**Pneumatic three-jaw parallel gripper with through-hole**

**Who needs it, and why**
- We rent out robot cells that load round parts into lathes. Customers run them hard, in swarf and coolant, and we overhaul them between hires.
- The gripper must centre each part, outside or in a bore, and let an ejector rod or air jet work through its middle.

**Goals**
- Payload 7 kg.
- Total grip 1,472 N at 6.9 bar, on fingers up to 60.3 mm long from their seat.
- Jaw stroke 3.175 mm each, opened or closed within 0.1 s.
- Grip position repeats within 0.05 mm.
- Clear passage for a 10 mm rod at every jaw position.

**Limits**
- At most 95 mm in diameter and 80 mm high, finger locators included.
- At most 1.1 kg, without fingers.
- At most 28 cm³ of compressed air swept per full cycle.

**Duty and surroundings**
- Two million cycles a year.
- Filtered air, 2.1 to 6.9 bar, switched by the cell's own valve. No electrical parts.
- IP54, and -30 to 70 °C.

**Must fit**
- Robot plate: three #10 screws on a 73 mm circle, driven from the finger side, and two 3/16 in dowels on the same circle, midway between screws.
- Our finger stock: on each jaw, two 1/8 in dowels 15.875 mm apart, standing 6.35 mm proud, with a #10-32 thread midway.
- Hoses: two #10-32 ports in the side.
- Small user brackets: #4-40 threads on the finger side.

**Service**
- Seals and grease renewed with hand tools within an hour.

**Volume and cost**
- 600 a year.
- Build cost of 400 euros at most.

The designer's answer:

**1. What each finger does to its jaw**

The grip is 1,472 / 3 = 491 N a jaw. At the tip of a 60.3 mm finger it acts 74 mm above the middle of the jaw's guide, so the guide carries 491 × 0.074 = 36 N·m. Gripping in a bore reverses this. At two million cycles a year, fatigue and wear decide the guides. The payload weighs 69 N. On an oily part with friction 0.1, the full grip holds 147 N.

**2. One piston moves all three jaws**

Three small cylinders would each need 491 / 0.69 = 710 mm², a 30 mm bore, before friction. They would fit, but they share pressure, not position, so a linkage would still have to centre the part. One ring piston on the centreline, moving a three-armed wedge, gives force and centring together. Air above the piston draws the wedge down and closes the jaws. Air below opens them.

**3. Grip and air use settle the bore and the ramp**

- The bore is 57 mm, the stem 22 mm and the inner tube 14 mm. This gives 2,172 mm² and 1,498 N closing, and 2,398 mm² and 1,654 N opening.
- The ramps lean 28° from the centreline. The piston travels 6.08 mm, including the ramps' play, and sweeps (2,172 + 2,398) × 6.08 = 27.8 cm³ a cycle.
- With 60 N of seal drag and friction of 0.1, the ramps deliver 1,438 / tan(28° + 5.7°) = 2,160 N. On 60.3 mm fingers the guides take about 31% of it, 670 N, and leave 1,490 N.
- At 25° the cycle would take 31.7 cm³, over the limit. At 30.5° the ramps would deliver 1,960 N and leave about 1,360 N on the longest fingers, 112 N short.
- A 50 mm bore would leave about 1,070 N on those fingers. A 60 mm bore would take 31.1 cm³.

**4. A still lining for the ejector**

If the hollow stem itself were the passage, the user's rod would rub on a moving part. A fixed tube with a 12 mm bore lines the hole instead, and the stem's seal slides on its outside. The tube sits in the base cover and in a shield ring on top, with 0.25 mm of end float so that the ring's screws can't squeeze it.

**5. The wedge pushes and pulls**

Each arm ends in a slanted T-rib that runs in a T-slot in its jaw, so both directions are positive and no springs are needed. With the rib on the wedge, the jaw's foot reaches inward beside it, and its shoulders bear over 27 mm. The wedge ends 55.4 mm above the mounting face, which leaves 0.3 mm under the shield ring with the jaws open. If it were 0.6 mm taller, it would strike the ring.

Closing is the harder case for the ribs: 479 / (sin 28° + 0.1 cos 28°) = 859 N on two strips 1.5 × 6.3 mm, or 45 MPa. Greased, case-hardened 16MnCr5 is chosen for that on both sides; its wear at two million cycles a year has to be tested. Ground flanks with 0.05 mm of play serve the repeatability.

**6. The jaws run in the housing itself**

Bought rail guides would need three sets a gripper and their own protection from swarf. The cost aim speaks against them. Plain T-slots in the body, 18 × 4 mm at the foot and 10 mm at the neck, do the job.

- A steel body would have 2.8 times the mass. I estimate 0.61 kg in aluminium, so steel would pass 1.1 kg alone.
- I estimate about 143 MPa at the ledge roots, with the longest fingers gripping in a bore at full pressure. I take about 180 MPa, pulsing from zero, as what hard-anodised 7075-T6 bears for tens of millions of cycles, still to be tested. 6061-T6 yields at little more than half the stress of 7075-T6 and would leave no margin.
- The ledge roots are rounded 0.8 mm. Each jaw is ground to its own slot with 0.03 mm of play.

**7. Air in, coolant out**

- Three sliding O-rings seal piston, stem and tube, squeezed about 13%. Three resting ones are squeezed 20%. All are low-temperature nitrile.
- The stem seal sits at the top of the stem's guide, so the close fit stays on the clean-air side.
- The wedge's room is shielded by the ring and by grease. Gaps are 0.1 mm under the ring and beside the feet.
- The cylinder's mouth is widened to 58 mm, so the piston seal passes the lower port untouched.
- The air drillings are 2 mm. Opening in 0.1 s moves 14.6 cm³ through 3.14 mm², about 46 m/s.

**8. Screws from the finger side**

Three scallops between the jaws bring the #10 heads down to 35.5 mm above the mounting face. The holes pass at least 4.5 mm outside the cylinder. Twelve #4-40 threads surround the scallops, and a shallow seat for a bracket lies below each jaw. The two hoses enter on one side, 30° apart. There are no cables.

**Making 600 a year**

Casting dies would be spread over few units, and every bore and slot would still need cutting. Every part made here is cut from bar.

- Body: turned, milled, hard-anodised, then honed and lapped. The hone needs a run-out groove under the cylinder roof.
- Base cover and shield ring: 6061-T6, turned, milled and anodised.
- Piston: 6061-T6, turned.
- Wedge: turned, milled, case-hardened above the shoulder, ground. It needs reliefs for the wheel.
- Jaws: milled, case-hardened, ground.
- Centre tube: 303 stainless, turned, bored, ground and blackened.
- Locknut: free-cutting steel, turned and slotted.
- Bought: O-rings, PTFE guide ring, dowels, clocking pin and screws.

**Assembly and overhaul**

1. Press the dowels into the jaws and the clocking pin into the body. Fit the greased seals.
2. Lower the wedge from above and leave it 15 mm high.
3. Slide each greased jaw into its marked slot until it stops on the rib, 8 mm short of closed. Push the wedge home; it draws all three in.
4. Fit the piston from below. The arms can't pass the stem's bore and the piston can't pass the roof, so the two need a joint: an M18 × 1 locknut, 20 N·m, with threadlocker.
5. Screw on the base cover with its tube. The pin allows one position only.
6. Screw down the shield ring. Leak-test, then measure stroke and grip.

Overhaul runs in reverse, with two hex keys and a locknut socket, but only after any part in the jaws has been propped and both check valves vented by hand: they keep the cylinder under pressure with the hoses off.

**Check against the brief**

- Grip 1,472 N: to be tested. I estimate 2,160 - 670 = 1,490 N on 60.3 mm fingers. That leaves only 1% to spare on a guessed friction, so the grip must be measured on 60.3 mm fingers before release. Dry guides lower the grip further, so grease matters.
- Payload 7 kg: to be tested. 1,490 N at friction 0.1 holds 149 N against 69 N.
- Stroke: met, 3.175 mm a jaw.
- Time of 0.1 s: to be tested, with the check valves, which slow it; designed for 0.08 s without them.
- Repeatability: to be tested.
- Passage: met, a fixed 12 mm bore for the 10 mm rod.
- Size: met without fittings, 85.7 mm across, about 86 mm with the jaws open, against 95, and 71.5 mm to the dowel tips, against 80. The check valves, like any hose fitting on the side ports, stand out past 95 mm. You have still to say whether that limit counts them; if so, they need another place. Their room in the lathe must be checked.
- Mass: open until the check valves are chosen. Without them it is 1.0 kg of the 1.1, which leaves 0.1 kg for the pair; their weight must be checked.
- Air: met as drawn, 27.8 cm³ against 28. Just 0.05 mm more piston stroke would pass the limit, so the heights that set the stroke need a closer tolerance than that.
- Two million cycles a year: to be tested, above all the ledge roots.
- Supply range: missed at its low end for 7 kg, otherwise to be tested. At 2.1 bar the piston closes with 456 N against about 60 N of drag. On an oily part that holds only 396 / 1,438 × 149 = 41 N, so 7 kg would drop. A pressure switch in the cell's supply must block such lifts; its setting for each part weight has to be worked out, with the robot's acceleration.
- IP54: to be tested. The wedge's room has no true seal, and the gaps reach 0.3 mm at the guide roots.
- Temperature: to be tested, check valves included; many are not rated for -30 °C.
- Robot plate: met, three #10 holes on a 73 mm circle and two 3/16 in dowel holes midway between them.
- Fingers: met, 1/8 in dowels 15.875 mm apart and 6.35 mm proud, with a #10-32 thread midway.
- Ports and bracket threads: met, two #10-32 and twelve #4-40.
- No electrical parts: met.
- One-hour service: to be tested. A worn jaw can't be swapped from stock, because each is ground to its slot.
- Cost: not costed. Plain guides in the body and parts cut from bar serve it, but parts and assembly must be priced at 600 a year against the 400 euros before release.

One more risk: only air holds the grip. If pressure fails, the part can drop. A pilot-operated check valve with a hand vent must go on each port, to trap the air whichever way the part is gripped. How long it holds 7 kg has to be tested.

The model that follows has no check valves yet, so it can't hold a part through a loss of air, and that holds up its release. A valve has still to be found that fits a #10-32 port, has a hand vent, bears -30 °C and weighs at most 0.1 kg a pair. The pressure switch belongs to your cell and must work before the first lift.

design.py (build123d, millimetres) builds the pieces and their assembly, and ends with product, the parts list, where each made piece names the folder of its shop programs. Its other words: bodies: what moves as one, the first standing still; joins: how the copies of a body hold; joints: a tree, each at 0 in the pose drawn; flexible: thin and springy; stops: copies that meet at the end of a range; loops: pins that close a linkage; order: each copy with the way it comes from, and how far; show: about six seconds of the product at work; stands: false if it is held, hung or bolted down; mounted: what a wall, door or bench holds; along: threaded on before the wire is fixed; yearly: how many are made in a year; spec: the ratings, loads, sizes and flows of such a product; aside: pushed off its place meanwhile; drives: what moves each axis; tools: tool points with their payload.

FILE: design.py
"""12: pneumatic three-jaw parallel gripper with a through-hole, drawn with its jaws closed."""
from math import cos, pi, radians, sin, tan

from build123d import *


# Heights that end in _Z are measured from the mounting face, radii that end in _R from the centreline.
JAW_ANGLES = (270, 30, 150)
SCALLOP_ANGLES = tuple((a + 60) % 360 for a in JAW_ANGLES)
LEAD = 0.5  # lead-in chamfer
EDGE = 0.3  # small chamfer
SEAL_LEAD, SEAL_LEAD_R = 1.1, 0.4  # length and depth of the 20 degree lead-in that a seal passes
DRILL_POINT = 140

# Drive: air above the piston draws the wedge down and closes the jaws, air below it opens them.
PRESSURE = 6.9  # bar
JAW_STROKE = 3.175
RAMP_ANGLE = 28  # from the centreline
RAMP_PLAY = 0.05  # of each rib between the ground flanks of its jaw
BACKLASH = RAMP_PLAY / cos(radians(RAMP_ANGLE))  # along the jaw; the piston takes it up at each reversal
PISTON_STROKE = round((JAW_STROKE + BACKLASH) / tan(radians(RAMP_ANGLE)), 2)
STROKE_SECONDS = 0.08
GRIP_NEWTONS = 1472

# O-ring grooves: the three rings that slide are squeezed 12.5 and 13%, the three that rest 20%
BIG_CORD, BIG_GROOVE_W, BIG_GROOVE_DEPTH = 2, 2.65, 1.75
SMALL_CORD, SMALL_GROOVE_W, SMALL_GROOVE_DEPTH, INNER_GROOVE_DEPTH = 1.5, 2, 1.2, 1.3

# Body, outside
BODY_D, TOP_Z = 85.7, 64.3
COVER_T = 6.35
TAPER_H, TAPER_ANGLE, RIM_FILLET = 7.6, 15, 0.6
SEAM = 0.2  # both edges of the joint between body and base cover are broken
SCALLOP_D, SCALLOP_R, SCALLOP_Z = 28.6, 45, 35.5
NECK_W, FOOT_W, FOOT_H, SLOT_Z = 10, 18, 4, 49.3
LEDGE_CHAMFER = 0.8  # clears the root radius of the jaw
LEDGE_FILLET = 0.8  # in the roots of the ledges, which carry the fingers' moment at every grip
RECESS_W, RECESS_DEPTH = 9.5, 1  # bracket seat below each jaw
RECESS_CORNER = 1.3  # the cutter's radius stays in its lower corners
BOLT_R, MOUNT_D = 36.5, 5.1  # three #10 screws on a 73 mm circle
ACCESSORY_D, ACCESSORY_PITCH, ACCESSORY_DRILL = 2.845, 0.635, 2.3  # #4-40 UNC
ACCESSORY_THREAD, ACCESSORY_DEPTH = 5, 7
ACCESSORY_ARC, ACCESSORY_ANGLES = 17.5, (-45, -11.5, 11.5, 45)  # about the centre of each scallop
UNF10_D, UNF10_PITCH, UNF10_DRILL = 4.826, 0.794, 4.1  # #10-32 UNF: air ports and finger screws
SPOTFACE_D, SPOTFACE_DEPTH = 11.1, 1.3
PORT_THREAD, PORT_DEPTH = 6, 8.5
PORTS = {"open": (225, 12.7, -1), "close": (255, 25.6, 1)}  # angle, height, offset of the air drilling

# Body, inside; cylinder, stem bore and jaw guides have these sizes after the coat, to which they are honed and lapped
BORE_D = 57
MOUTH_D, MOUTH_Z = 58, 12.7  # the piston seal passes the lower port here without touching
RUN_OUT_W = 2  # groove under the roof, for the hone and the upper port's air
AIR_D = 2
STEM_D, STEM_PLAY = 22, 0.03
STEM_SEAL_Z = 39.5  # at the top of the stem's guide, so that the fit lies on the side of the clean air
POCKET_Z, POCKET_R = 42.8, 19  # room for the wedge's arms: floor, and centre of its round end
ARM_LEAD_R = 15  # end of the chamfers that lead the wedge's arms into the slots

# Shield ring
RING_D, RING_T, RING_PLAY = 36, 2.5, 0.15
RING_FLAT_R = 17.2
HOLE_D = 12
RING_SCREW_R = 14
RING_SCREW_D, RING_SCREW_PITCH, RING_SCREW_L = 2.5, 0.45, 8  # ISO 10642 M2.5
RING_SCREW_HEAD, RING_SCREW_HOLE, RING_SCREW_DRILL = 5.6, 2.9, 2.05
RING_SCREW_THREAD, RING_SCREW_DEPTH = 6.5, 7.9

# Base cover
SPIGOT_Z, SPIGOT_PLAY = 10.4, 0.15
COVER_SEAL_Z = 8.45
STOP_Z, STOP_IN_D, STOP_OUT_D = 12.5, 38, 44  # raised ring that the piston lands on
NOTCH_W = 7  # three notches let the air through that ring; one faces the lower port
NOTCH_ANGLES = tuple((PORTS["open"][0] + a) % 360 for a in (0, 120, 240))
WELL_Z = 7  # floor of the well that the locknut enters
COVER_SCREW_ANGLES = tuple(range(0, 360, 60))
COVER_SCREW_D, COVER_SCREW_PITCH, COVER_SCREW_L = 4, 0.7, 10  # ISO 4762 M4
COVER_SCREW_HEAD, COVER_SCREW_HEAD_H, COVER_SCREW_HOLE, COVER_SCREW_DRILL = 7, 4, 4.5, 3.3
COVER_SCREW_THREAD, COVER_SCREW_DEPTH = 9.5, 11.6
COUNTERBORE_D, COUNTERBORE_DEPTH = 8, 4.3
LOCATE_D, LOCATE_ANGLES = 4.763, (30, 150)  # reamed for 3/16 in dowels
CLOCK_D, CLOCK_L, CLOCK_ANGLE = 3, 10, 285  # ISO 2338 pin; off the grid of the other holes, so the cover goes on one way only
CLOCK_PRESS, CLOCK_PLAY, CLOCK_SEAT, CLOCK_DRILL = 0.02, 0.1, 6, 2.8

# Centre tube
TUBE_D, TUBE_PLAY = 14, 0.06
TUBE_FOOT_Z, TUBE_SEAL_Z = 1.5, 4.1
TUBE_SOCKET, TUBE_FLOAT, TUBE_LEAD = 1.8, 0.25, 0.7

# Piston
PISTON_D, PISTON_RIM_H, PISTON_H, PISTON_BOSS_D = 56.6, 8.6, 9.7, 32
PISTON_SEAL_H = 2.6
GUIDE_H, GUIDE_GROOVE_W, GUIDE_W, GUIDE_T, GUIDE_GAP, GUIDE_PLAY = 6.1, 2.5, 2.4, 1.55, 1.5, 0.1
NUT_WELL_D, HUB_L = 36, 6
JOINT_SEAL_DROP = 2.9  # below the stem's shoulder
ROOF_Z = STOP_Z + PISTON_H + PISTON_STROKE
SHOULDER_Z = STOP_Z + PISTON_H

# Wedge
JOURNAL_D, JOURNAL_L, JOURNAL_PLAY = 19, 5, 0.05
NUT_THREAD_D, NUT_PITCH, STEM_END = 18, 1, 14  # M18 x 1, long enough to be stronger than the stem's neck
RELIEF_W, THREAD_RELIEF_D, GRIND_RELIEF_D = 2, 16.6, 18.6
WEDGE_BORE_D = 14.288  # 9/16 in
INNER_SEAL_RISE = 3.5  # above the stem's shoulder
ARM_Z, WEDGE_TOP_Z, ARM_R = 43.5, 55.4, 21.8
ARM_W, ARM_GUIDE_R = 9.8, 14  # the arms' flanks clock the wedge in the body's slots and take the locknut's torque
HUB_D, HUB_FILLET = 19, 3.3
RAMP_R = 19.1  # where the rib's outer face crosses the slot floor, jaws closed
RIB_W, RIB_T, WEB_W, WEB_H = 6.2, 2.6, 2.4, 3.4
ROOT_FILLET = 0.4  # in the roots of the T-ribs, the T-slots and the jaws' steps
RIB_SIDE_PLAY, NOSE_GAP = 2 * ROOT_FILLET, 0.3
TOE_H, TOE_ANGLE = 1.2, 30  # slope under each rib's toe, which catches a jaw that stands up to 1.3 too far out
HOOK_LIFT = 15  # of the wedge while the jaws are slid onto its ribs; 1 more or less will do

# Locknut
NUT_D, NUT_H = 28, 8
NUT_SLOTS, NUT_SLOT_W, NUT_SLOT_DEPTH, NUT_SLOT_H, NUT_SLOT_CORNER = 4, 4, 3, 2.6, 1.7  # for a locknut socket

# Jaw
JAW_PROUD = 0.8
JAW_STEP_R, JAW_END_R = 17.5, 38.9
JAW_PLAY, FOOT_SIDE_PLAY, JAW_ROOT_FILLET = 0.03, 0.2, 0.8  # each jaw is ground to suit its finished slot
SHOULDER_CHAMFER = LEDGE_FILLET  # clears the root radius of the body's ledges
JAW_TIP_R, JAW_RING_GAP = 9, 0.1  # the nose runs under the shield ring, which laps its T-slot by 1.4 when open
LIP_H, LIP_STEP_R = 8, 12.4  # the T-slot's lips end below its floor, which is the jaw's stop on the raised rib
FOOT_LEAD, FOOT_LEAD_ANGLE = 0.9, 20  # ground run-outs at both ends of sole and shoulders
GREASE_D, GREASE_DEPTH, GREASE_Y, GREASE_RADII = 3.175, 0.3, 7.4, (17, 32)  # pockets in sole and shoulders
FINGER_R, DOWEL_PITCH = 28.2, 15.875
FINGER_THREAD, FINGER_DEPTH = 8, 10.4
DOWEL_D, DOWEL_L, DOWEL_PROUD, DOWEL_PRESS = 3.18, 12.7, 6.35, 0.015  # ASME B18.8.2, 1/8 x 1/2 in
DOWEL_DRILL, DOWEL_SUMP = 2.9, 1  # the pilot hole goes on below each pin
FINGER_L = 60.3

TOP_R = BODY_D / 2 - TAPER_H * tan(radians(TAPER_ANGLE))
RING_Z = TOP_Z - RING_T
JAW_H = TOP_Z + JAW_PROUD - SLOT_Z
JAW_NOSE_H = RING_Z - JAW_RING_GAP - SLOT_Z
TUBE_L = RING_Z + TUBE_SOCKET - TUBE_FLOAT - TUBE_FOOT_Z
STEM_BORE_D = STEM_D + STEM_PLAY
TUBE_SEAT_D = TUBE_D + TUBE_PLAY
SPIGOT_D = MOUTH_D - SPIGOT_PLAY
PISTON_BORE_D = JOURNAL_D + JOURNAL_PLAY
DOWEL_RADII = (FINGER_R - DOWEL_PITCH / 2, FINGER_R + DOWEL_PITCH / 2)
ON_AXIS = (Align.CENTER, Align.CENTER, Align.MIN)
HANGING = (Align.CENTER, Align.CENTER, Align.MAX)
UPRIGHT = (Align.CENTER, Align.MIN)
FROM_BELOW = Rot(180, 0, 0)


def polar(radius, angle):
    return radius * cos(radians(angle)), radius * sin(radians(angle))


def around(radius, angles, z=0):
    """Places on a circle, each with its x pointing outward."""
    return [Rot(0, 0, a) * Pos(radius, 0, z) for a in angles]


def accessory_spots(angle):
    """The four accessory holes round the scallop at this angle."""
    cx, cy = polar(SCALLOP_R, angle)
    return [(cx - x, cy - y) for x, y in (polar(ACCESSORY_ARC, angle + a) for a in ACCESSORY_ANGLES)]


def wall_plane(angle, z, depth=0):
    """A plane on the body's side wall, facing outward, with its y up."""
    return Plane((*polar(BODY_D / 2 - depth, angle), z), x_dir=(*polar(1, angle + 90), 0), z_dir=(*polar(1, angle), 0))


def ramp_plane(z, angle=0):
    """The section plane of a ramp that crosses the slot floor at height z: y points out of the rib's outer face."""
    along = (*polar(-sin(radians(RAMP_ANGLE)), angle), cos(radians(RAMP_ANGLE)))
    return Plane((*polar(RAMP_R, angle), z), x_dir=(*polar(1, angle - 90), 0), z_dir=along)


def ramp_r(z, depth=0):
    """The radius of a face that lies this deep behind the rib's outer face, at height z above the slot floor."""
    return RAMP_R - depth / cos(radians(RAMP_ANGLE)) - z * tan(radians(RAMP_ANGLE))


def rib_groove(past, stock=0):
    """The two flanks (radius, z) of the groove beside a T-rib, upward and past both ends: the arm's, and the head's underside."""
    low, high, base, head = ARM_Z - SLOT_Z, WEDGE_TOP_Z - SLOT_Z, RIB_T + WEB_H, RIB_T + stock
    knee = (ramp_r(0, base) - ARM_GUIDE_R) / tan(radians(RAMP_ANGLE))
    toe, end = ramp_r(low + TOE_H, head), ramp_r(high - LEAD, head)
    return ([(ARM_GUIDE_R, low - past), (ARM_GUIDE_R, knee), (ramp_r(high + past, base), high + past)],
            [(toe + (TOE_H + past) / tan(radians(TOE_ANGLE)), low - past), (toe, low + TOE_H), (end, high - LEAD), (end, high + past)])


def foot_leads(z):
    """Where the two run-outs begin, on the face of the jaw's foot that lies at height z."""
    return ramp_r(z, RIB_T + WEB_H - NOSE_GAP) + FOOT_LEAD, JAW_END_R - FOOT_LEAD


def groove(wall_d, floor_d, middle, width):
    """The corners (radius, z) of a groove, from below upward."""
    low, high = middle - width / 2, middle + width / 2
    return [(wall_d / 2, low), (floor_d / 2, low), (floor_d / 2, high), (wall_d / 2, high)]


def drilled(d, depth, mouth_d=0, mouth_depth=0):
    """A blind hole down from z = 0 with its drill point; its first part is tapped or reamed to mouth_d."""
    point = d / 2 / tan(radians(DRILL_POINT / 2))
    mouth = [(mouth_d / 2, 0), (mouth_d / 2, -mouth_depth), (d / 2, -mouth_depth)] if mouth_d else [(d / 2, 0)]
    with BuildPart(mode=Mode.PRIVATE) as hole:
        with BuildSketch(Plane.XZ):
            Polygon((0, 0), *mouth, (d / 2, -depth), (0, -depth - point), align=None)
        revolve(axis=Axis.Z)
    return hole.part


def make_body():
    """Cylinder and jaw guide in one; z = 0 is the mounting face."""
    rim, bore, mouth, stem, seat = BODY_D / 2, BORE_D / 2, MOUTH_D / 2, STEM_BORE_D / 2, (RING_D + RING_PLAY) / 2
    accessory_hole = drilled(ACCESSORY_DRILL, ACCESSORY_DEPTH, ACCESSORY_D, ACCESSORY_THREAD)
    ring_screw_hole = drilled(RING_SCREW_DRILL, RING_SCREW_DEPTH, RING_SCREW_D, RING_SCREW_THREAD)
    cover_screw_hole = drilled(COVER_SCREW_DRILL, COVER_SCREW_DEPTH, COVER_SCREW_D, COVER_SCREW_THREAD)
    clock_hole = drilled(CLOCK_DRILL, CLOCK_SEAT + DOWEL_SUMP, CLOCK_D - CLOCK_PRESS, CLOCK_SEAT)
    with BuildPart(mode=Mode.PRIVATE) as arm_lead:
        with BuildSketch():
            RectangleRounded(ARM_LEAD_R, NECK_W + 2 * LEAD, LEAD + EDGE)
        extrude(amount=-LEAD - EDGE / 2, taper=45)
    with BuildPart() as body:
        # Turned shape: cylinder with its wide mouth and run-out, stem bore with its seal groove, seat of the shield ring
        with BuildSketch(Plane.XZ) as outline:
            Polygon(
                (mouth + SEAL_LEAD_R, COVER_T), (rim - SEAM, COVER_T), (rim, COVER_T + SEAM), (rim, TOP_Z - TAPER_H),
                (TOP_R, TOP_Z), (seat, TOP_Z), (seat, RING_Z),
                (stem + EDGE, RING_Z), (stem, RING_Z - EDGE),
                *groove(STEM_BORE_D, STEM_D + 2 * BIG_GROOVE_DEPTH, STEM_SEAL_Z, BIG_GROOVE_W)[::-1],
                (stem, ROOF_Z + LEAD), (stem + LEAD, ROOF_Z), (mouth, ROOF_Z), (mouth, ROOF_Z - RUN_OUT_W), (bore, ROOF_Z - RUN_OUT_W),
                (bore, MOUTH_Z + SEAL_LEAD), (mouth, MOUTH_Z), (mouth, COVER_T + SEAL_LEAD), align=None)
            fillet(outline.vertices().group_by(Axis.Y)[-1].sort_by(Axis.X)[-1], RIM_FILLET)
        revolve(axis=Axis.Z)
        # Scallops over the mounting screws
        with BuildSketch(Plane.XY.offset(SCALLOP_Z)):
            with Locations(*around(SCALLOP_R, SCALLOP_ANGLES)):
                Circle(SCALLOP_D / 2)
        extrude(amount=TOP_Z, mode=Mode.SUBTRACT)
        # T-slots
        with BuildSketch(*[wall_plane(a, SLOT_Z) for a in JAW_ANGLES]) as slot:
            Rectangle(FOOT_W, FOOT_H, align=UPRIGHT)
            Rectangle(NECK_W, TOP_Z, align=UPRIGHT)
            chamfer(slot.vertices().group_by(Axis.Y)[1].sort_by(Axis.X)[1:3], LEDGE_CHAMFER)
            fillet(slot.vertices().group_by(Axis.Y)[1].sort_by(Axis.X)[::3], LEDGE_FILLET)
        extrude(amount=-rim, mode=Mode.SUBTRACT)
        # Pockets for the wedge's arms, and their lead-ins
        with BuildSketch(Plane.XY.offset(POCKET_Z)):
            with Locations(*around(POCKET_R / 2, JAW_ANGLES)):
                SlotCenterToCenter(POCKET_R, NECK_W)
        extrude(amount=SLOT_Z - POCKET_Z, mode=Mode.SUBTRACT)
        with Locations(*around(ARM_LEAD_R / 2, JAW_ANGLES, RING_Z)):
            add(arm_lead.part, mode=Mode.SUBTRACT)
        # Bracket seats
        seat_h = SLOT_Z + FOOT_H / 2 - SCALLOP_Z
        with BuildSketch(*[wall_plane(a, SCALLOP_Z + seat_h / 2, RECESS_DEPTH) for a in JAW_ANGLES]):
            RectangleRounded(RECESS_W, seat_h, RECESS_CORNER)
        extrude(amount=2 * RECESS_DEPTH, mode=Mode.SUBTRACT)
        # Air ports; the drillings lie off centre and open into the mouth and the run-out, beyond the piston seal's track
        for angle, z, offset in PORTS.values():
            with Locations(wall_plane(angle, z, SPOTFACE_DEPTH)):
                Cylinder(SPOTFACE_D / 2, 2 * SPOTFACE_DEPTH, align=ON_AXIS, mode=Mode.SUBTRACT)
                Cylinder(UNF10_D / 2, PORT_THREAD, align=HANGING, mode=Mode.SUBTRACT)
                Cylinder(UNF10_DRILL / 2, PORT_DEPTH, align=HANGING, mode=Mode.SUBTRACT)
                with Locations((0, offset)):
                    Cylinder(AIR_D / 2, rim - bore, align=HANGING, mode=Mode.SUBTRACT)
        # Holes from above
        with Locations(*around(BOLT_R, SCALLOP_ANGLES)):
            Cylinder(MOUNT_D / 2, TOP_Z, align=ON_AXIS, mode=Mode.SUBTRACT)
        with Locations(*[(x, y, TOP_Z) for a in SCALLOP_ANGLES for x, y in accessory_spots(a)]):
            add(accessory_hole, mode=Mode.SUBTRACT)
        with Locations(*around(RING_SCREW_R, SCALLOP_ANGLES, RING_Z)):
            add(ring_screw_hole, mode=Mode.SUBTRACT)
        # Holes for the base cover
        with Locations(*[place * FROM_BELOW for place in around(BOLT_R, COVER_SCREW_ANGLES, COVER_T)]):
            add(cover_screw_hole, mode=Mode.SUBTRACT)
        with Locations(around(BOLT_R, [CLOCK_ANGLE], COVER_T)[0] * FROM_BELOW):
            add(clock_hole, mode=Mode.SUBTRACT)
    return body.part


def make_base_cover():
    """Closes the cylinder and carries the tube; z = 0 is the mounting face."""
    rim, spigot, seat, hole = BODY_D / 2, SPIGOT_D / 2, TUBE_SEAT_D / 2, HOLE_D / 2
    with BuildPart() as cover:
        # Turned shape: flange, spigot with its seal groove, stop ring, well and the tube's seat
        with BuildSketch(Plane.XZ):
            Polygon(
                (hole + EDGE, 0), (rim - EDGE, 0), (rim, EDGE), (rim, COVER_T - SEAM), (rim - SEAM, COVER_T), (spigot, COVER_T),
                *groove(SPIGOT_D, MOUTH_D - 2 * SMALL_GROOVE_DEPTH, COVER_SEAL_Z, SMALL_GROOVE_W),
                (spigot, SPIGOT_Z - EDGE), (spigot - EDGE, SPIGOT_Z), (STOP_OUT_D / 2, SPIGOT_Z),
                (STOP_OUT_D / 2, STOP_Z), (STOP_IN_D / 2, STOP_Z), (STOP_IN_D / 2, WELL_Z),
                (seat + LEAD, WELL_Z), (seat, WELL_Z - LEAD),
                *groove(TUBE_SEAT_D, TUBE_D + 2 * SMALL_GROOVE_DEPTH, TUBE_SEAL_Z, SMALL_GROOVE_W)[::-1],
                (seat, TUBE_FOOT_Z), (hole, TUBE_FOOT_Z), (hole, EDGE), align=None)
        revolve(axis=Axis.Z)
        # Air notches in the stop ring
        with BuildSketch(Plane.XY.offset(SPIGOT_Z)):
            with Locations(*around(STOP_OUT_D / 2, NOTCH_ANGLES)):
                Rectangle(STOP_OUT_D - STOP_IN_D + 4, NOTCH_W)
        extrude(amount=STOP_Z, mode=Mode.SUBTRACT)
        # Cover screws, mounting screws, locating dowels and clocking pin
        with Locations(*[place * FROM_BELOW for place in around(BOLT_R, COVER_SCREW_ANGLES)]):
            CounterBoreHole(COVER_SCREW_HOLE / 2, COUNTERBORE_D / 2, COUNTERBORE_DEPTH)
        for angles, d in ((SCALLOP_ANGLES, MOUNT_D), (LOCATE_ANGLES, LOCATE_D), ([CLOCK_ANGLE], CLOCK_D + CLOCK_PLAY)):
            with Locations(*around(BOLT_R, angles)):
                Hole(d / 2)
    return cover.part


def make_shield_ring():
    """Covers the wedge and steadies the tube; z = 0 is its underside."""
    rim, seat, hole = RING_D / 2, TUBE_SEAT_D / 2, HOLE_D / 2
    with BuildPart() as ring:
        with BuildSketch(Plane.XZ):
            Polygon((seat + EDGE, 0), (rim - LEAD, 0), (rim, LEAD), (rim, RING_T), (hole, RING_T),
                    (hole, TUBE_SOCKET), (seat, TUBE_SOCKET), (seat, EDGE), align=None)
        revolve(axis=Axis.Z)
        # Flats that the closed jaws come up to
        with Locations(*around(RING_FLAT_R, JAW_ANGLES)):
            Box(RING_T, RING_D, RING_T, align=(Align.MIN, Align.CENTER, Align.MIN), mode=Mode.SUBTRACT)
        with Locations(*around(RING_SCREW_R, SCALLOP_ANGLES, RING_T)):
            CounterSinkHole(RING_SCREW_HOLE / 2, RING_SCREW_HEAD / 2, counter_sink_angle=90)
    return ring.part


def make_centre_tube():
    """Lines the through-hole and is the inner seal's track; z = 0 is its foot."""
    out, hole = TUBE_D / 2, HOLE_D / 2
    with BuildPart() as tube:
        # A lead-in for the seals at each end
        with BuildSketch(Plane.XZ):
            Polygon((hole, 0), (out - SEAL_LEAD_R, 0), (out, TUBE_LEAD), (out, TUBE_L - TUBE_LEAD),
                    (out - SEAL_LEAD_R, TUBE_L), (hole, TUBE_L), align=None)
        revolve(axis=Axis.Z)
    return tube.part


def make_piston():
    """Ring piston; z = 0 is its underside."""
    rim, bore, well, boss = PISTON_D / 2, PISTON_BORE_D / 2, NUT_WELL_D / 2, PISTON_BOSS_D / 2
    nut_seat = PISTON_H - HUB_L
    with BuildPart() as piston:
        # Grooves for seal and guide ring, stop boss, seat on the stem, well for the nut
        with BuildSketch(Plane.XZ):
            Polygon(
                (well + EDGE, 0), (rim - LEAD, 0), (rim, LEAD),
                *groove(PISTON_D, BORE_D - 2 * BIG_GROOVE_DEPTH, PISTON_SEAL_H, BIG_GROOVE_W),
                *groove(PISTON_D, BORE_D - GUIDE_PLAY - 2 * GUIDE_T, GUIDE_H, GUIDE_GROOVE_W),
                (rim, PISTON_RIM_H - LEAD), (rim - LEAD, PISTON_RIM_H), (boss, PISTON_RIM_H), (boss, PISTON_H),
                (bore + EDGE, PISTON_H), (bore, PISTON_H - EDGE),
                *groove(PISTON_BORE_D, JOURNAL_D + 2 * SMALL_GROOVE_DEPTH, PISTON_H - JOINT_SEAL_DROP, SMALL_GROOVE_W)[::-1],
                (bore, nut_seat), (well, nut_seat), (well, EDGE), align=None)
        revolve(axis=Axis.Z)
    return piston.part


def make_wedge():
    """Hollow stem with three arms, each a slanted T-rib; z = 0 is the stem's shoulder."""
    bore, stem, journal, thread = WEDGE_BORE_D / 2, STEM_D / 2, JOURNAL_D / 2, NUT_THREAD_D / 2
    arm, top, relief = ARM_Z - SHOULDER_Z, WEDGE_TOP_Z - SHOULDER_Z, THREAD_RELIEF_D / 2
    base, head = rib_groove(1)
    with BuildPart(mode=Mode.PRIVATE) as channel:
        with BuildSketch(Plane.XZ.offset(WEB_W / 2)):
            Polygon(*head, *base[::-1], align=None)
        extrude(amount=stem)
        fillet(channel.edges().group_by(Axis.Y)[-1], ROOT_FILLET)
        mirror(about=Plane.XZ)
    with BuildPart() as wedge:
        # Turned shape: thread, piston journal, stem and head
        with BuildSketch(Plane.XZ):
            Polygon(
                (bore + SEAL_LEAD_R, -STEM_END), (relief, -STEM_END), (thread, thread - relief - STEM_END),
                (thread, -JOURNAL_L - RELIEF_W), (relief, -JOURNAL_L - RELIEF_W), (relief, -JOURNAL_L),
                (journal - SEAL_LEAD_R, -JOURNAL_L), (journal, SEAL_LEAD - JOURNAL_L), (journal, 0),
                (stem - SEAL_LEAD_R, 0), (stem, SEAL_LEAD),
                (stem, arm), (ARM_R - LEAD, arm), (ARM_R, arm + LEAD), (ARM_R, top), (bore, top),
                *groove(WEDGE_BORE_D, TUBE_D + 2 * INNER_GROOVE_DEPTH, INNER_SEAL_RISE, SMALL_GROOVE_W)[::-1],
                (bore, SEAL_LEAD - STEM_END), align=None)
            # Round relief for the grinding wheel
            with Locations((GRIND_RELIEF_D / 2, arm)):
                SlotOverall(ARM_R, RELIEF_W, align=(Align.MIN, Align.MAX), mode=Mode.SUBTRACT)
        revolve(axis=Axis.Z)
        # The head is cut to a star, which passes through the body's stem bore and slots
        with BuildSketch(Plane.XY.offset(arm), mode=Mode.PRIVATE) as star:
            Circle(HUB_D / 2)
            with Locations(*around(ARM_R, JAW_ANGLES)):
                Rectangle(2 * ARM_R - HUB_D / 2, ARM_W)
            fillet([v for v in star.vertices() if Vector(v).length < ARM_R], HUB_FILLET)
        with BuildSketch(Plane.XY.offset(arm - RELIEF_W / 2)):
            Circle(ARM_R + 1)
            add(star.sketch_local, mode=Mode.SUBTRACT)
        extrude(amount=top, mode=Mode.SUBTRACT)
        # Ramps, ground on both flanks: the rib's face pushes the jaw out, the underside of its head pulls it in
        with BuildSketch(*[ramp_plane(SLOT_Z - SHOULDER_Z, a) for a in JAW_ANGLES]) as rib:
            with Locations((0, -RIB_T - WEB_H / 2)):
                Rectangle(STEM_D, STEM_D, align=UPRIGHT)
            Rectangle(RIB_W, RIB_T + WEB_H, align=(Align.CENTER, Align.MAX), mode=Mode.SUBTRACT)
            chamfer(rib.vertices().group_by(Axis.Y)[1], EDGE)
        extrude(amount=ARM_R, both=True, mode=Mode.SUBTRACT)
        # A groove on each side, with round roots, a lead-in under the toe and a run-out at the top
        with Locations(*around(0, JAW_ANGLES, SLOT_Z - SHOULDER_Z)):
            add(channel.part, mode=Mode.SUBTRACT)
    return wedge.part


def make_locknut():
    """Slotted nut that clamps the piston to the stem; z = 0 is its free face."""
    rim, thread = NUT_D / 2, NUT_THREAD_D / 2
    with BuildPart() as nut:
        with BuildSketch(Plane.XZ):
            Polygon((thread, 0), (rim - LEAD, 0), (rim, LEAD), (rim, NUT_H - LEAD), (rim - LEAD, NUT_H), (thread, NUT_H), align=None)
        revolve(axis=Axis.Z)
        # Spanner slots
        with BuildSketch():
            with PolarLocations(rim, NUT_SLOTS):
                RectangleRounded(2 * NUT_SLOT_DEPTH, NUT_SLOT_W, NUT_SLOT_CORNER)
        extrude(amount=NUT_SLOT_H, mode=Mode.SUBTRACT)
    return nut.part


def make_jaw():
    """T-section slide; x is the distance from the centreline when closed, z = 0 the floor of its slot."""
    dowel_seat = DOWEL_L - DOWEL_PROUD
    dowel_hole = drilled(DOWEL_DRILL, dowel_seat + DOWEL_SUMP, DOWEL_D - DOWEL_PRESS, dowel_seat)
    finger_hole = drilled(UNF10_DRILL, FINGER_DEPTH, UNF10_D, FINGER_THREAD)
    sole, shoulder, shelf = JAW_PLAY / 2, FOOT_H - JAW_PLAY / 2, (NECK_W - JAW_PLAY) / 2 + JAW_ROOT_FILLET
    with BuildPart(mode=Mode.PRIVATE) as grease_pocket:
        with BuildSketch():
            SlotCenterPoint((sum(GREASE_RADII) / 2, 0), (GREASE_RADII[1], 0), GREASE_D)
            split(bisect_by=Plane.XZ)
        revolve(axis=Axis.X)
    with BuildPart() as jaw:
        with BuildSketch(Plane.YZ.offset(JAW_TIP_R)) as section:
            with Locations((0, JAW_PLAY / 2)):
                Rectangle(FOOT_W - FOOT_SIDE_PLAY, FOOT_H - JAW_PLAY, align=UPRIGHT)
                Rectangle(NECK_W - JAW_PLAY, JAW_H - JAW_PLAY / 2, align=UPRIGHT)
            fillet(section.vertices().group_by(Axis.Y)[1].sort_by(Axis.X)[1:3], JAW_ROOT_FILLET)
            chamfer(section.vertices().group_by(Axis.Y)[1].sort_by(Axis.X)[::3], SHOULDER_CHAMFER)
        extrude(amount=JAW_END_R - JAW_TIP_R)
        # Step that runs under the shield ring, and the lower one that passes under the raised wedge's toe
        with BuildSketch(Plane.XZ):
            with Locations((JAW_STEP_R, JAW_NOSE_H), (LIP_STEP_R, LIP_H)):
                RectangleRounded(JAW_STEP_R, JAW_H, ROOT_FILLET, align=(Align.MAX, Align.MIN))
        extrude(amount=FOOT_W, both=True, mode=Mode.SUBTRACT)
        # Slanted nose with the T-slot for the wedge's rib
        with BuildSketch(ramp_plane(0)):
            with Locations((0, RAMP_PLAY / 2)):
                RectangleRounded(RIB_W + RIB_SIDE_PLAY, RIB_T + RAMP_PLAY, ROOT_FILLET, align=(Align.CENTER, Align.MAX))
                Rectangle(WEB_W + RIB_SIDE_PLAY, RIB_T + WEB_H, align=(Align.CENTER, Align.MAX))
            with Locations((0, NOSE_GAP - RIB_T - WEB_H)):
                Rectangle(2 * FOOT_W, JAW_H, align=(Align.CENTER, Align.MAX))
        extrude(amount=2 * JAW_H, both=True, mode=Mode.SUBTRACT)
        # Lead-in at the tip
        with BuildSketch():
            with Locations(*[(JAW_TIP_R, side * (NECK_W - JAW_PLAY) / 2) for side in (1, -1)]):
                RegularPolygon(LEAD, 4)
        extrude(amount=JAW_H, mode=Mode.SUBTRACT)
        # Run-outs keep the foot's ends off the guide and lead it into the slot
        for z, inward, widths in ((sole, 1, [(-FOOT_W, FOOT_W)]), (shoulder, -1, [(-FOOT_W, -shelf), (shelf, FOOT_W)])):
            for y0, y1 in widths:
                with BuildSketch(Plane.XZ.offset(y0)):
                    for x, reach in zip(foot_leads(z), (-2 * FOOT_LEAD, 2 * FOOT_LEAD)):
                        Polygon((x, z), (x + reach, z), (x + reach, z + inward * abs(reach) * tan(radians(FOOT_LEAD_ANGLE))), align=None)
                extrude(amount=y1 - y0, dir=(0, -1, 0), mode=Mode.SUBTRACT)
        # Grease pockets
        proud = GREASE_D / 2 - GREASE_DEPTH
        with Locations(*[(0, y, z) for y in (GREASE_Y, -GREASE_Y) for z in (sole - proud, shoulder + proud)]):
            add(grease_pocket.part, mode=Mode.SUBTRACT)
        # Finger seat: two 1/8 in dowels and a #10-32 thread
        with Locations(*[(r, 0, JAW_H) for r in DOWEL_RADII]):
            add(dowel_hole, mode=Mode.SUBTRACT)
        with Locations((FINGER_R, 0, JAW_H)):
            add(finger_hole, mode=Mode.SUBTRACT)
    return jaw.part


def make_guide_ring():
    """Bought split PTFE band."""
    with BuildPart() as ring:
        with BuildSketch():
            Circle((BORE_D - GUIDE_PLAY) / 2)
            Circle((BORE_D - GUIDE_PLAY) / 2 - GUIDE_T, mode=Mode.SUBTRACT)
            Rectangle(BORE_D, GUIDE_GAP, align=(Align.MIN, Align.CENTER), mode=Mode.SUBTRACT)
        extrude(amount=GUIDE_W / 2, both=True)
    return ring.part


def make_o_ring(bore, cord):
    with BuildPart() as ring:
        Torus((bore + cord) / 2, cord / 2)
    return ring.part


def make_pin(d, length):
    with BuildPart() as pin:
        Cylinder(d / 2, length, align=ON_AXIS)
        chamfer(pin.edges().filter_by(GeomType.CIRCLE), EDGE)
    return pin.part


def make_cover_screw():
    key, key_depth = 3, 2.2
    with BuildPart() as screw:
        Cylinder(COVER_SCREW_HEAD / 2, COVER_SCREW_HEAD_H, align=ON_AXIS)
        Cylinder(COVER_SCREW_D / 2, COVER_SCREW_L, align=HANGING)
        ends = screw.edges().filter_by(GeomType.CIRCLE).sort_by(Axis.Z)
        chamfer([ends[0], ends[-1]], 0.4)
        with BuildSketch(Plane.XY.offset(COVER_SCREW_HEAD_H)):
            RegularPolygon(key / 2, 6, major_radius=False)
        extrude(amount=-key_depth, mode=Mode.SUBTRACT)
    return screw.part


def make_ring_screw():
    key, key_depth = 1.5, 1.1
    head, shank = RING_SCREW_HEAD / 2, RING_SCREW_D / 2
    with BuildPart() as screw:
        with BuildSketch(Plane.XZ):
            Polygon((0, 0), (head, 0), (shank, shank - head), (shank, EDGE - RING_SCREW_L),
                    (shank - EDGE, -RING_SCREW_L), (0, -RING_SCREW_L), align=None)
        revolve(axis=Axis.Z)
        with BuildSketch():
            RegularPolygon(key / 2, 6, major_radius=False)
        extrude(amount=-key_depth, mode=Mode.SUBTRACT)
    return screw.part


# Bore and cord of each nitrile O-ring
SEALS = {
    "Piston seal": (BORE_D - 2 * BIG_CORD, BIG_CORD),
    "Stem seal": (STEM_D, BIG_CORD),
    "Inner seal": (TUBE_D, SMALL_CORD),
    "Joint seal": (JOURNAL_D, SMALL_CORD),
    "Cover seal": (MOUTH_D - 2 * SMALL_CORD, SMALL_CORD),
    "Tube seal": (TUBE_D, SMALL_CORD),
}


def level(z):
    """The place on the centreline at this height above the mounting face."""
    return Pos(0, 0, z)


if __name__ == "__main__":
    jaw, dowel = make_jaw(), make_pin(DOWEL_D, DOWEL_L)
    cover_screw, ring_screw = make_cover_screw(), make_ring_screw()
    seal = {name: make_o_ring(*sizes) for name, sizes in SEALS.items()}
    dowel_z = TOP_Z + JAW_PROUD + DOWEL_PROUD - DOWEL_L
    assembly = Compound(children=[
        make_body(),  # Body-1
        make_base_cover(),  # Base cover-1
        level(RING_Z) * make_shield_ring(),  # Shield ring-1
        level(TUBE_FOOT_Z) * make_centre_tube(),  # Centre tube-1
        level(STOP_Z) * make_piston(),  # Piston-1
        level(SHOULDER_Z) * make_wedge(),  # Wedge-1
        level(SHOULDER_Z - HUB_L - NUT_H) * make_locknut(),  # Locknut-1
        *[level(SLOT_Z) * Rot(0, 0, a) * jaw for a in JAW_ANGLES],  # Jaw
        *[level(dowel_z) * Pos(*polar(r, a)) * dowel for a in JAW_ANGLES for r in DOWEL_RADII],  # Finger dowel
        level(STOP_Z + GUIDE_H) * make_guide_ring(),  # Guide ring-1
        level(STOP_Z + PISTON_SEAL_H) * seal["Piston seal"],  # Piston seal-1
        level(STEM_SEAL_Z) * seal["Stem seal"],  # Stem seal-1
        level(SHOULDER_Z + INNER_SEAL_RISE) * seal["Inner seal"],  # Inner seal-1
        level(SHOULDER_Z - JOINT_SEAL_DROP) * seal["Joint seal"],  # Joint seal-1
        level(COVER_SEAL_Z) * seal["Cover seal"],  # Cover seal-1
        level(TUBE_SEAL_Z) * seal["Tube seal"],  # Tube seal-1
        level(COVER_T + CLOCK_SEAT - CLOCK_L) * Pos(*polar(BOLT_R, CLOCK_ANGLE)) * make_pin(CLOCK_D, CLOCK_L),  # Clocking pin-1
        *[level(COUNTERBORE_DEPTH) * place * FROM_BELOW * cover_screw for place in around(BOLT_R, COVER_SCREW_ANGLES)],  # Cover screw
        *[level(TOP_Z) * place * ring_screw for place in around(RING_SCREW_R, SCALLOP_ANGLES)],  # Ring screw
    ])


def spot(radius, angle, z):
    """A point of the assembly."""
    return [*polar(radius, angle), z]


def outward(angle, length=1):
    return [*polar(length, angle), 0]


def hooking(count):
    """How far the wedge and so many jaws stand off their places while they are hooked together."""
    out = HOOK_LIFT * tan(radians(RAMP_ANGLE))
    return {"Wedge-1": [0, 0, HOOK_LIFT], "Inner seal-1": [0, 0, HOOK_LIFT],
            **{copy: outward(a, out) for k, a in JAWS[:count] for copy in (f"Jaw-{k}", *DOWELS[k])}}


UP, DOWN = [0, 0, 1], [0, 0, -1]
JAWS = list(enumerate(JAW_ANGLES, 1))
DOWELS = {k: [f"Finger dowel-{2 * k - 1}", f"Finger dowel-{2 * k}"] for k, _ in JAWS}
RAMPS = {k: ramp_plane(SLOT_Z, a) for k, a in JAWS}
CLOSING_NEWTONS = round(PRESSURE / 10 * pi / 4 * (BORE_D ** 2 - STEM_D ** 2))
OPENING_NEWTONS = round(PRESSURE / 10 * pi / 4 * (BORE_D ** 2 - TUBE_D ** 2))
JAW_NEWTONS = round(GRIP_NEWTONS / len(JAWS))
NUT_THREAD = {"d": NUT_THREAD_D, "pitch": NUT_PITCH}

product = {
    "name": "12 three-jaw parallel gripper with through-hole",
    "yearly": 600,
    "pieces": {
        "Body": {"folder": "body", "material": "aluminium 7075-T6", "finish": "#7b7a50 anodised aluminium"},
        "Base cover": {"folder": "base_cover", "material": "aluminium 6061-T6", "finish": "#cf8a2c anodised aluminium"},
        "Shield ring": {"folder": "shield_ring", "material": "aluminium 6061-T6", "finish": "#77777d anodised aluminium"},
        "Centre tube": {"folder": "centre_tube", "material": "stainless steel 303", "finish": "#161618 blackened steel"},
        "Piston": {"folder": "piston", "material": "aluminium 6061-T6", "finish": "aluminium"},
        "Wedge": {"folder": "wedge", "material": "case-hardening steel 16MnCr5", "finish": "steel",
                  "threads": [{"male": True, **NUT_THREAD, "from": [0, 0, -STEM_END], "to": [0, 0, -JOURNAL_L - RELIEF_W]}]},
        "Locknut": {"folder": "locknut", "material": "free-cutting steel 11SMnPb30", "finish": "blackened steel",
                    "threads": [{"male": False, **NUT_THREAD, "from": [0, 0, 0], "to": [0, 0, NUT_H]}]},
        "Jaw": {"folder": "jaw", "material": "case-hardening steel 16MnCr5", "finish": "#d4d4d8 ground steel"},
        # The dowels are of any hardened alloy steel that their standard allows
        "Finger dowel": {"bought": "hardened dowel pin 1/8 x 1/2 in, ASME B18.8.2", "material": "bearing steel 100Cr6", "grams": 0.8,
                         "finish": "#c6c4c0 ground steel"},
        "Clocking pin": {"bought": f"ISO2338 {CLOCK_D}x{CLOCK_L}"},
        "Cover screw": {"bought": f"ISO4762 M{COVER_SCREW_D}x{COVER_SCREW_L}", "finish": "blackened steel"},
        "Ring screw": {"bought": f"ISO10642 M{RING_SCREW_D}x{RING_SCREW_L}", "finish": "#85858a steel"},
        "Guide ring": {"bought": "split piston guide ring 57 x 2.4 x 1.55, PTFE", "material": "PTFE", "finish": "brown plastic", "grams": 1.5, "flexible": True},
        # The rings are of a low-temperature nitrile, for -34 to 82 C
        **{name: {"bought": f"ORING {bore:g}x{cord:g}", "material": "rubber NBR"} for name, (bore, cord) in SEALS.items()},
    },
    "bodies": {
        "housing": ["Body-1"],
        "piston": ["Piston-1", "Wedge-1", "Locknut-1", "Guide ring-1", "Piston seal-1", "Inner seal-1", "Joint seal-1"],
        **{f"jaw {k}": [f"Jaw-{k}", *DOWELS[k]] for k, _ in JAWS},
    },
    # The glue is threadlocker.
    "joins": [["Locknut-1", "Wedge-1", "glue"], ["Clocking pin-1", "Body-1", "press"],
              *[[pin, f"Jaw-{k}", "press"] for k, _ in JAWS for pin in DOWELS[k]]],
    "joints": [
        {"name": "piston", "type": "slide", "on": "housing", "moves": "piston", "at": spot(0, 0, ROOF_Z), "axis": UP, "range": [0, PISTON_STROKE]},
        # The range is that of a jaw without play; from closed to open it travels the stroke, the rest is backlash
        *[{"name": f"jaw {k}", "type": "slide", "on": "housing", "moves": f"jaw {k}", "at": spot(FINGER_R, a, SLOT_Z + FOOT_H / 2),
           "axis": outward(a), "range": [0, round(JAW_STROKE + BACKLASH, 2)]} for k, a in JAWS],
    ],
    "stops": [
        {"joint": "piston", "at": 0, "between": ["Piston-1", "Base cover-1"]},
        {"joint": "piston", "at": PISTON_STROKE, "between": ["Piston-1", "Body-1"]},
    ],
    "loops": [{"type": "slot", "between": [f"jaw {k}", "piston"], "at": list(RAMPS[k].from_local_coords((0, -RIB_T / 2, FOOT_H))),
               "axis": outward(a + 90), "along": list(RAMPS[k].z_dir)} for k, a in JAWS],
    # Supply: filtered air, 2.1 to 6.9 bar, from the host's 5/2 valve to the two ports. There is no cable, board or sensor.
    # Rated is the cylinder's closing force and peak its opening force; it holds either for any time
    "drives": [{"joint": "piston", "by": ["Body-1", "Piston-1"], "rated": CLOSING_NEWTONS, "peak": OPENING_NEWTONS,
                "speed": round(PISTON_STROKE / STROKE_SECONDS)}],
    "tools": [{"on": "Jaw-1", "at": spot(0, 0, TOP_Z + FINGER_L / 2), "payload_kg": 7}],
    "order": [
        # Seals and their tracks get a low-temperature pneumatic grease. Ramps, guides and the jaws' pockets get 0.5 g of
        # MoS2 grease a jaw, which also fills the gaps under the shield ring; it is renewed at each overhaul.
        {"put": ["Body-1"]},
        {"put": ["Stem seal-1"], "from": UP, "travel": 30},
        {"put": ["Clocking pin-1"], "from": DOWN, "travel": 10},
        {"group": "wedge", "steps": [{"put": ["Wedge-1"]}, {"put": ["Inner seal-1"], "from": DOWN, "travel": 20}]},
        {"put": ["@wedge"], "from": UP, "travel": 65},
        # The wedge waits raised by HOOK_LIFT, held by the stem seal and clocked by its arms. Each jaw slides into its marked slot
        # until the floor of its T-slot stops on the rib, 8 short of closed. Pushed home, the wedge then draws all three in.
        *[step for k, a in JAWS for step in (
            {"group": f"jaw {k}", "steps": [{"put": [f"Jaw-{k}"]}, {"put": DOWELS[k], "from": UP, "travel": 10}]},
            {"put": [f"@jaw {k}"], "from": outward(a), "travel": 40, "aside": hooking(k)})],
        {"group": "piston", "steps": [
            {"put": ["Piston-1"]},
            {"put": ["Joint seal-1"], "from": UP, "travel": 10},
            {"put": ["Piston seal-1"], "from": DOWN, "travel": 10},
            {"put": ["Guide ring-1"], "from": UP, "travel": 10}]},
        {"put": ["@piston"], "from": DOWN, "travel": 25},
        # The nut is tightened to 20 Nm with medium threadlocker.
        {"put": ["Locknut-1"], "from": DOWN, "travel": 20},
        {"group": "cover", "steps": [
            {"put": ["Base cover-1"]},
            {"put": ["Cover seal-1", "Tube seal-1"], "from": UP, "travel": 12},
            {"put": ["Centre tube-1"], "from": UP, "travel": 15}]},
        {"put": ["@cover"], "from": DOWN, "travel": 65},
        # Cover screws and ring screws go in with low-strength threadlocker.
        {"put": [f"Cover screw-{k + 1}" for k in range(len(COVER_SCREW_ANGLES))], "from": DOWN, "travel": 20},
        {"put": ["Shield ring-1"], "from": UP, "travel": 15},
        {"put": [f"Ring screw-{k}" for k, _ in JAWS], "from": UP, "travel": 15},
    ],
    "show": [
        {"move": {"piston": PISTON_STROKE}, "seconds": 1.5},
        {"move": {"piston": 0}, "seconds": 1.5},
        {"move": {"piston": PISTON_STROKE}, "seconds": 0.75},
        {"move": {"piston": 0}, "seconds": 0.75},
        {"move": {"piston": PISTON_STROKE}, "seconds": 0.75},
        {"move": {"piston": 0}, "seconds": 0.75},
    ],
    "stands": False,
    "mounted": ["Base cover-1"],
    "spec": {
        "size": [BODY_D, BODY_D, 73],
        "grams": 1000,
        "ip": 54,
        "mates": [["Base cover-1", "PCD 73"], ["Body-1", "10-32"], ["Jaw-1", "10-32"]],
        "work": [{"drive": "piston", "by": "fluid", "out": f"jaw {k}", "travel": JAW_STROKE, "newtons": JAW_NEWTONS, "rated": CLOSING_NEWTONS} for k, _ in JAWS],
        "loads": [{"in": "Body-1", "bar": PRESSURE},
                  *[{"on": f"Jaw-{k}", "newtons": JAW_NEWTONS, "way": outward(a), "at": spot(FINGER_R, a, TOP_Z + JAW_PROUD + FINGER_L)} for k, a in JAWS]],
        "flows": [
            {"of": "air", "bar": PRESSURE, "in": spot(BODY_D / 2 - 3, *PORTS["open"][:2]), "out": spot(STOP_OUT_D / 2 + 3, 45, (SPIGOT_Z + STOP_Z) / 2), "bore": 1.5},
            {"of": "air", "bar": PRESSURE, "in": spot(BODY_D / 2 - 3, *PORTS["close"][:2]), "out": spot(STOP_OUT_D / 2, 75, ROOF_Z - 2), "bore": 1.5},
        ],
    },
}
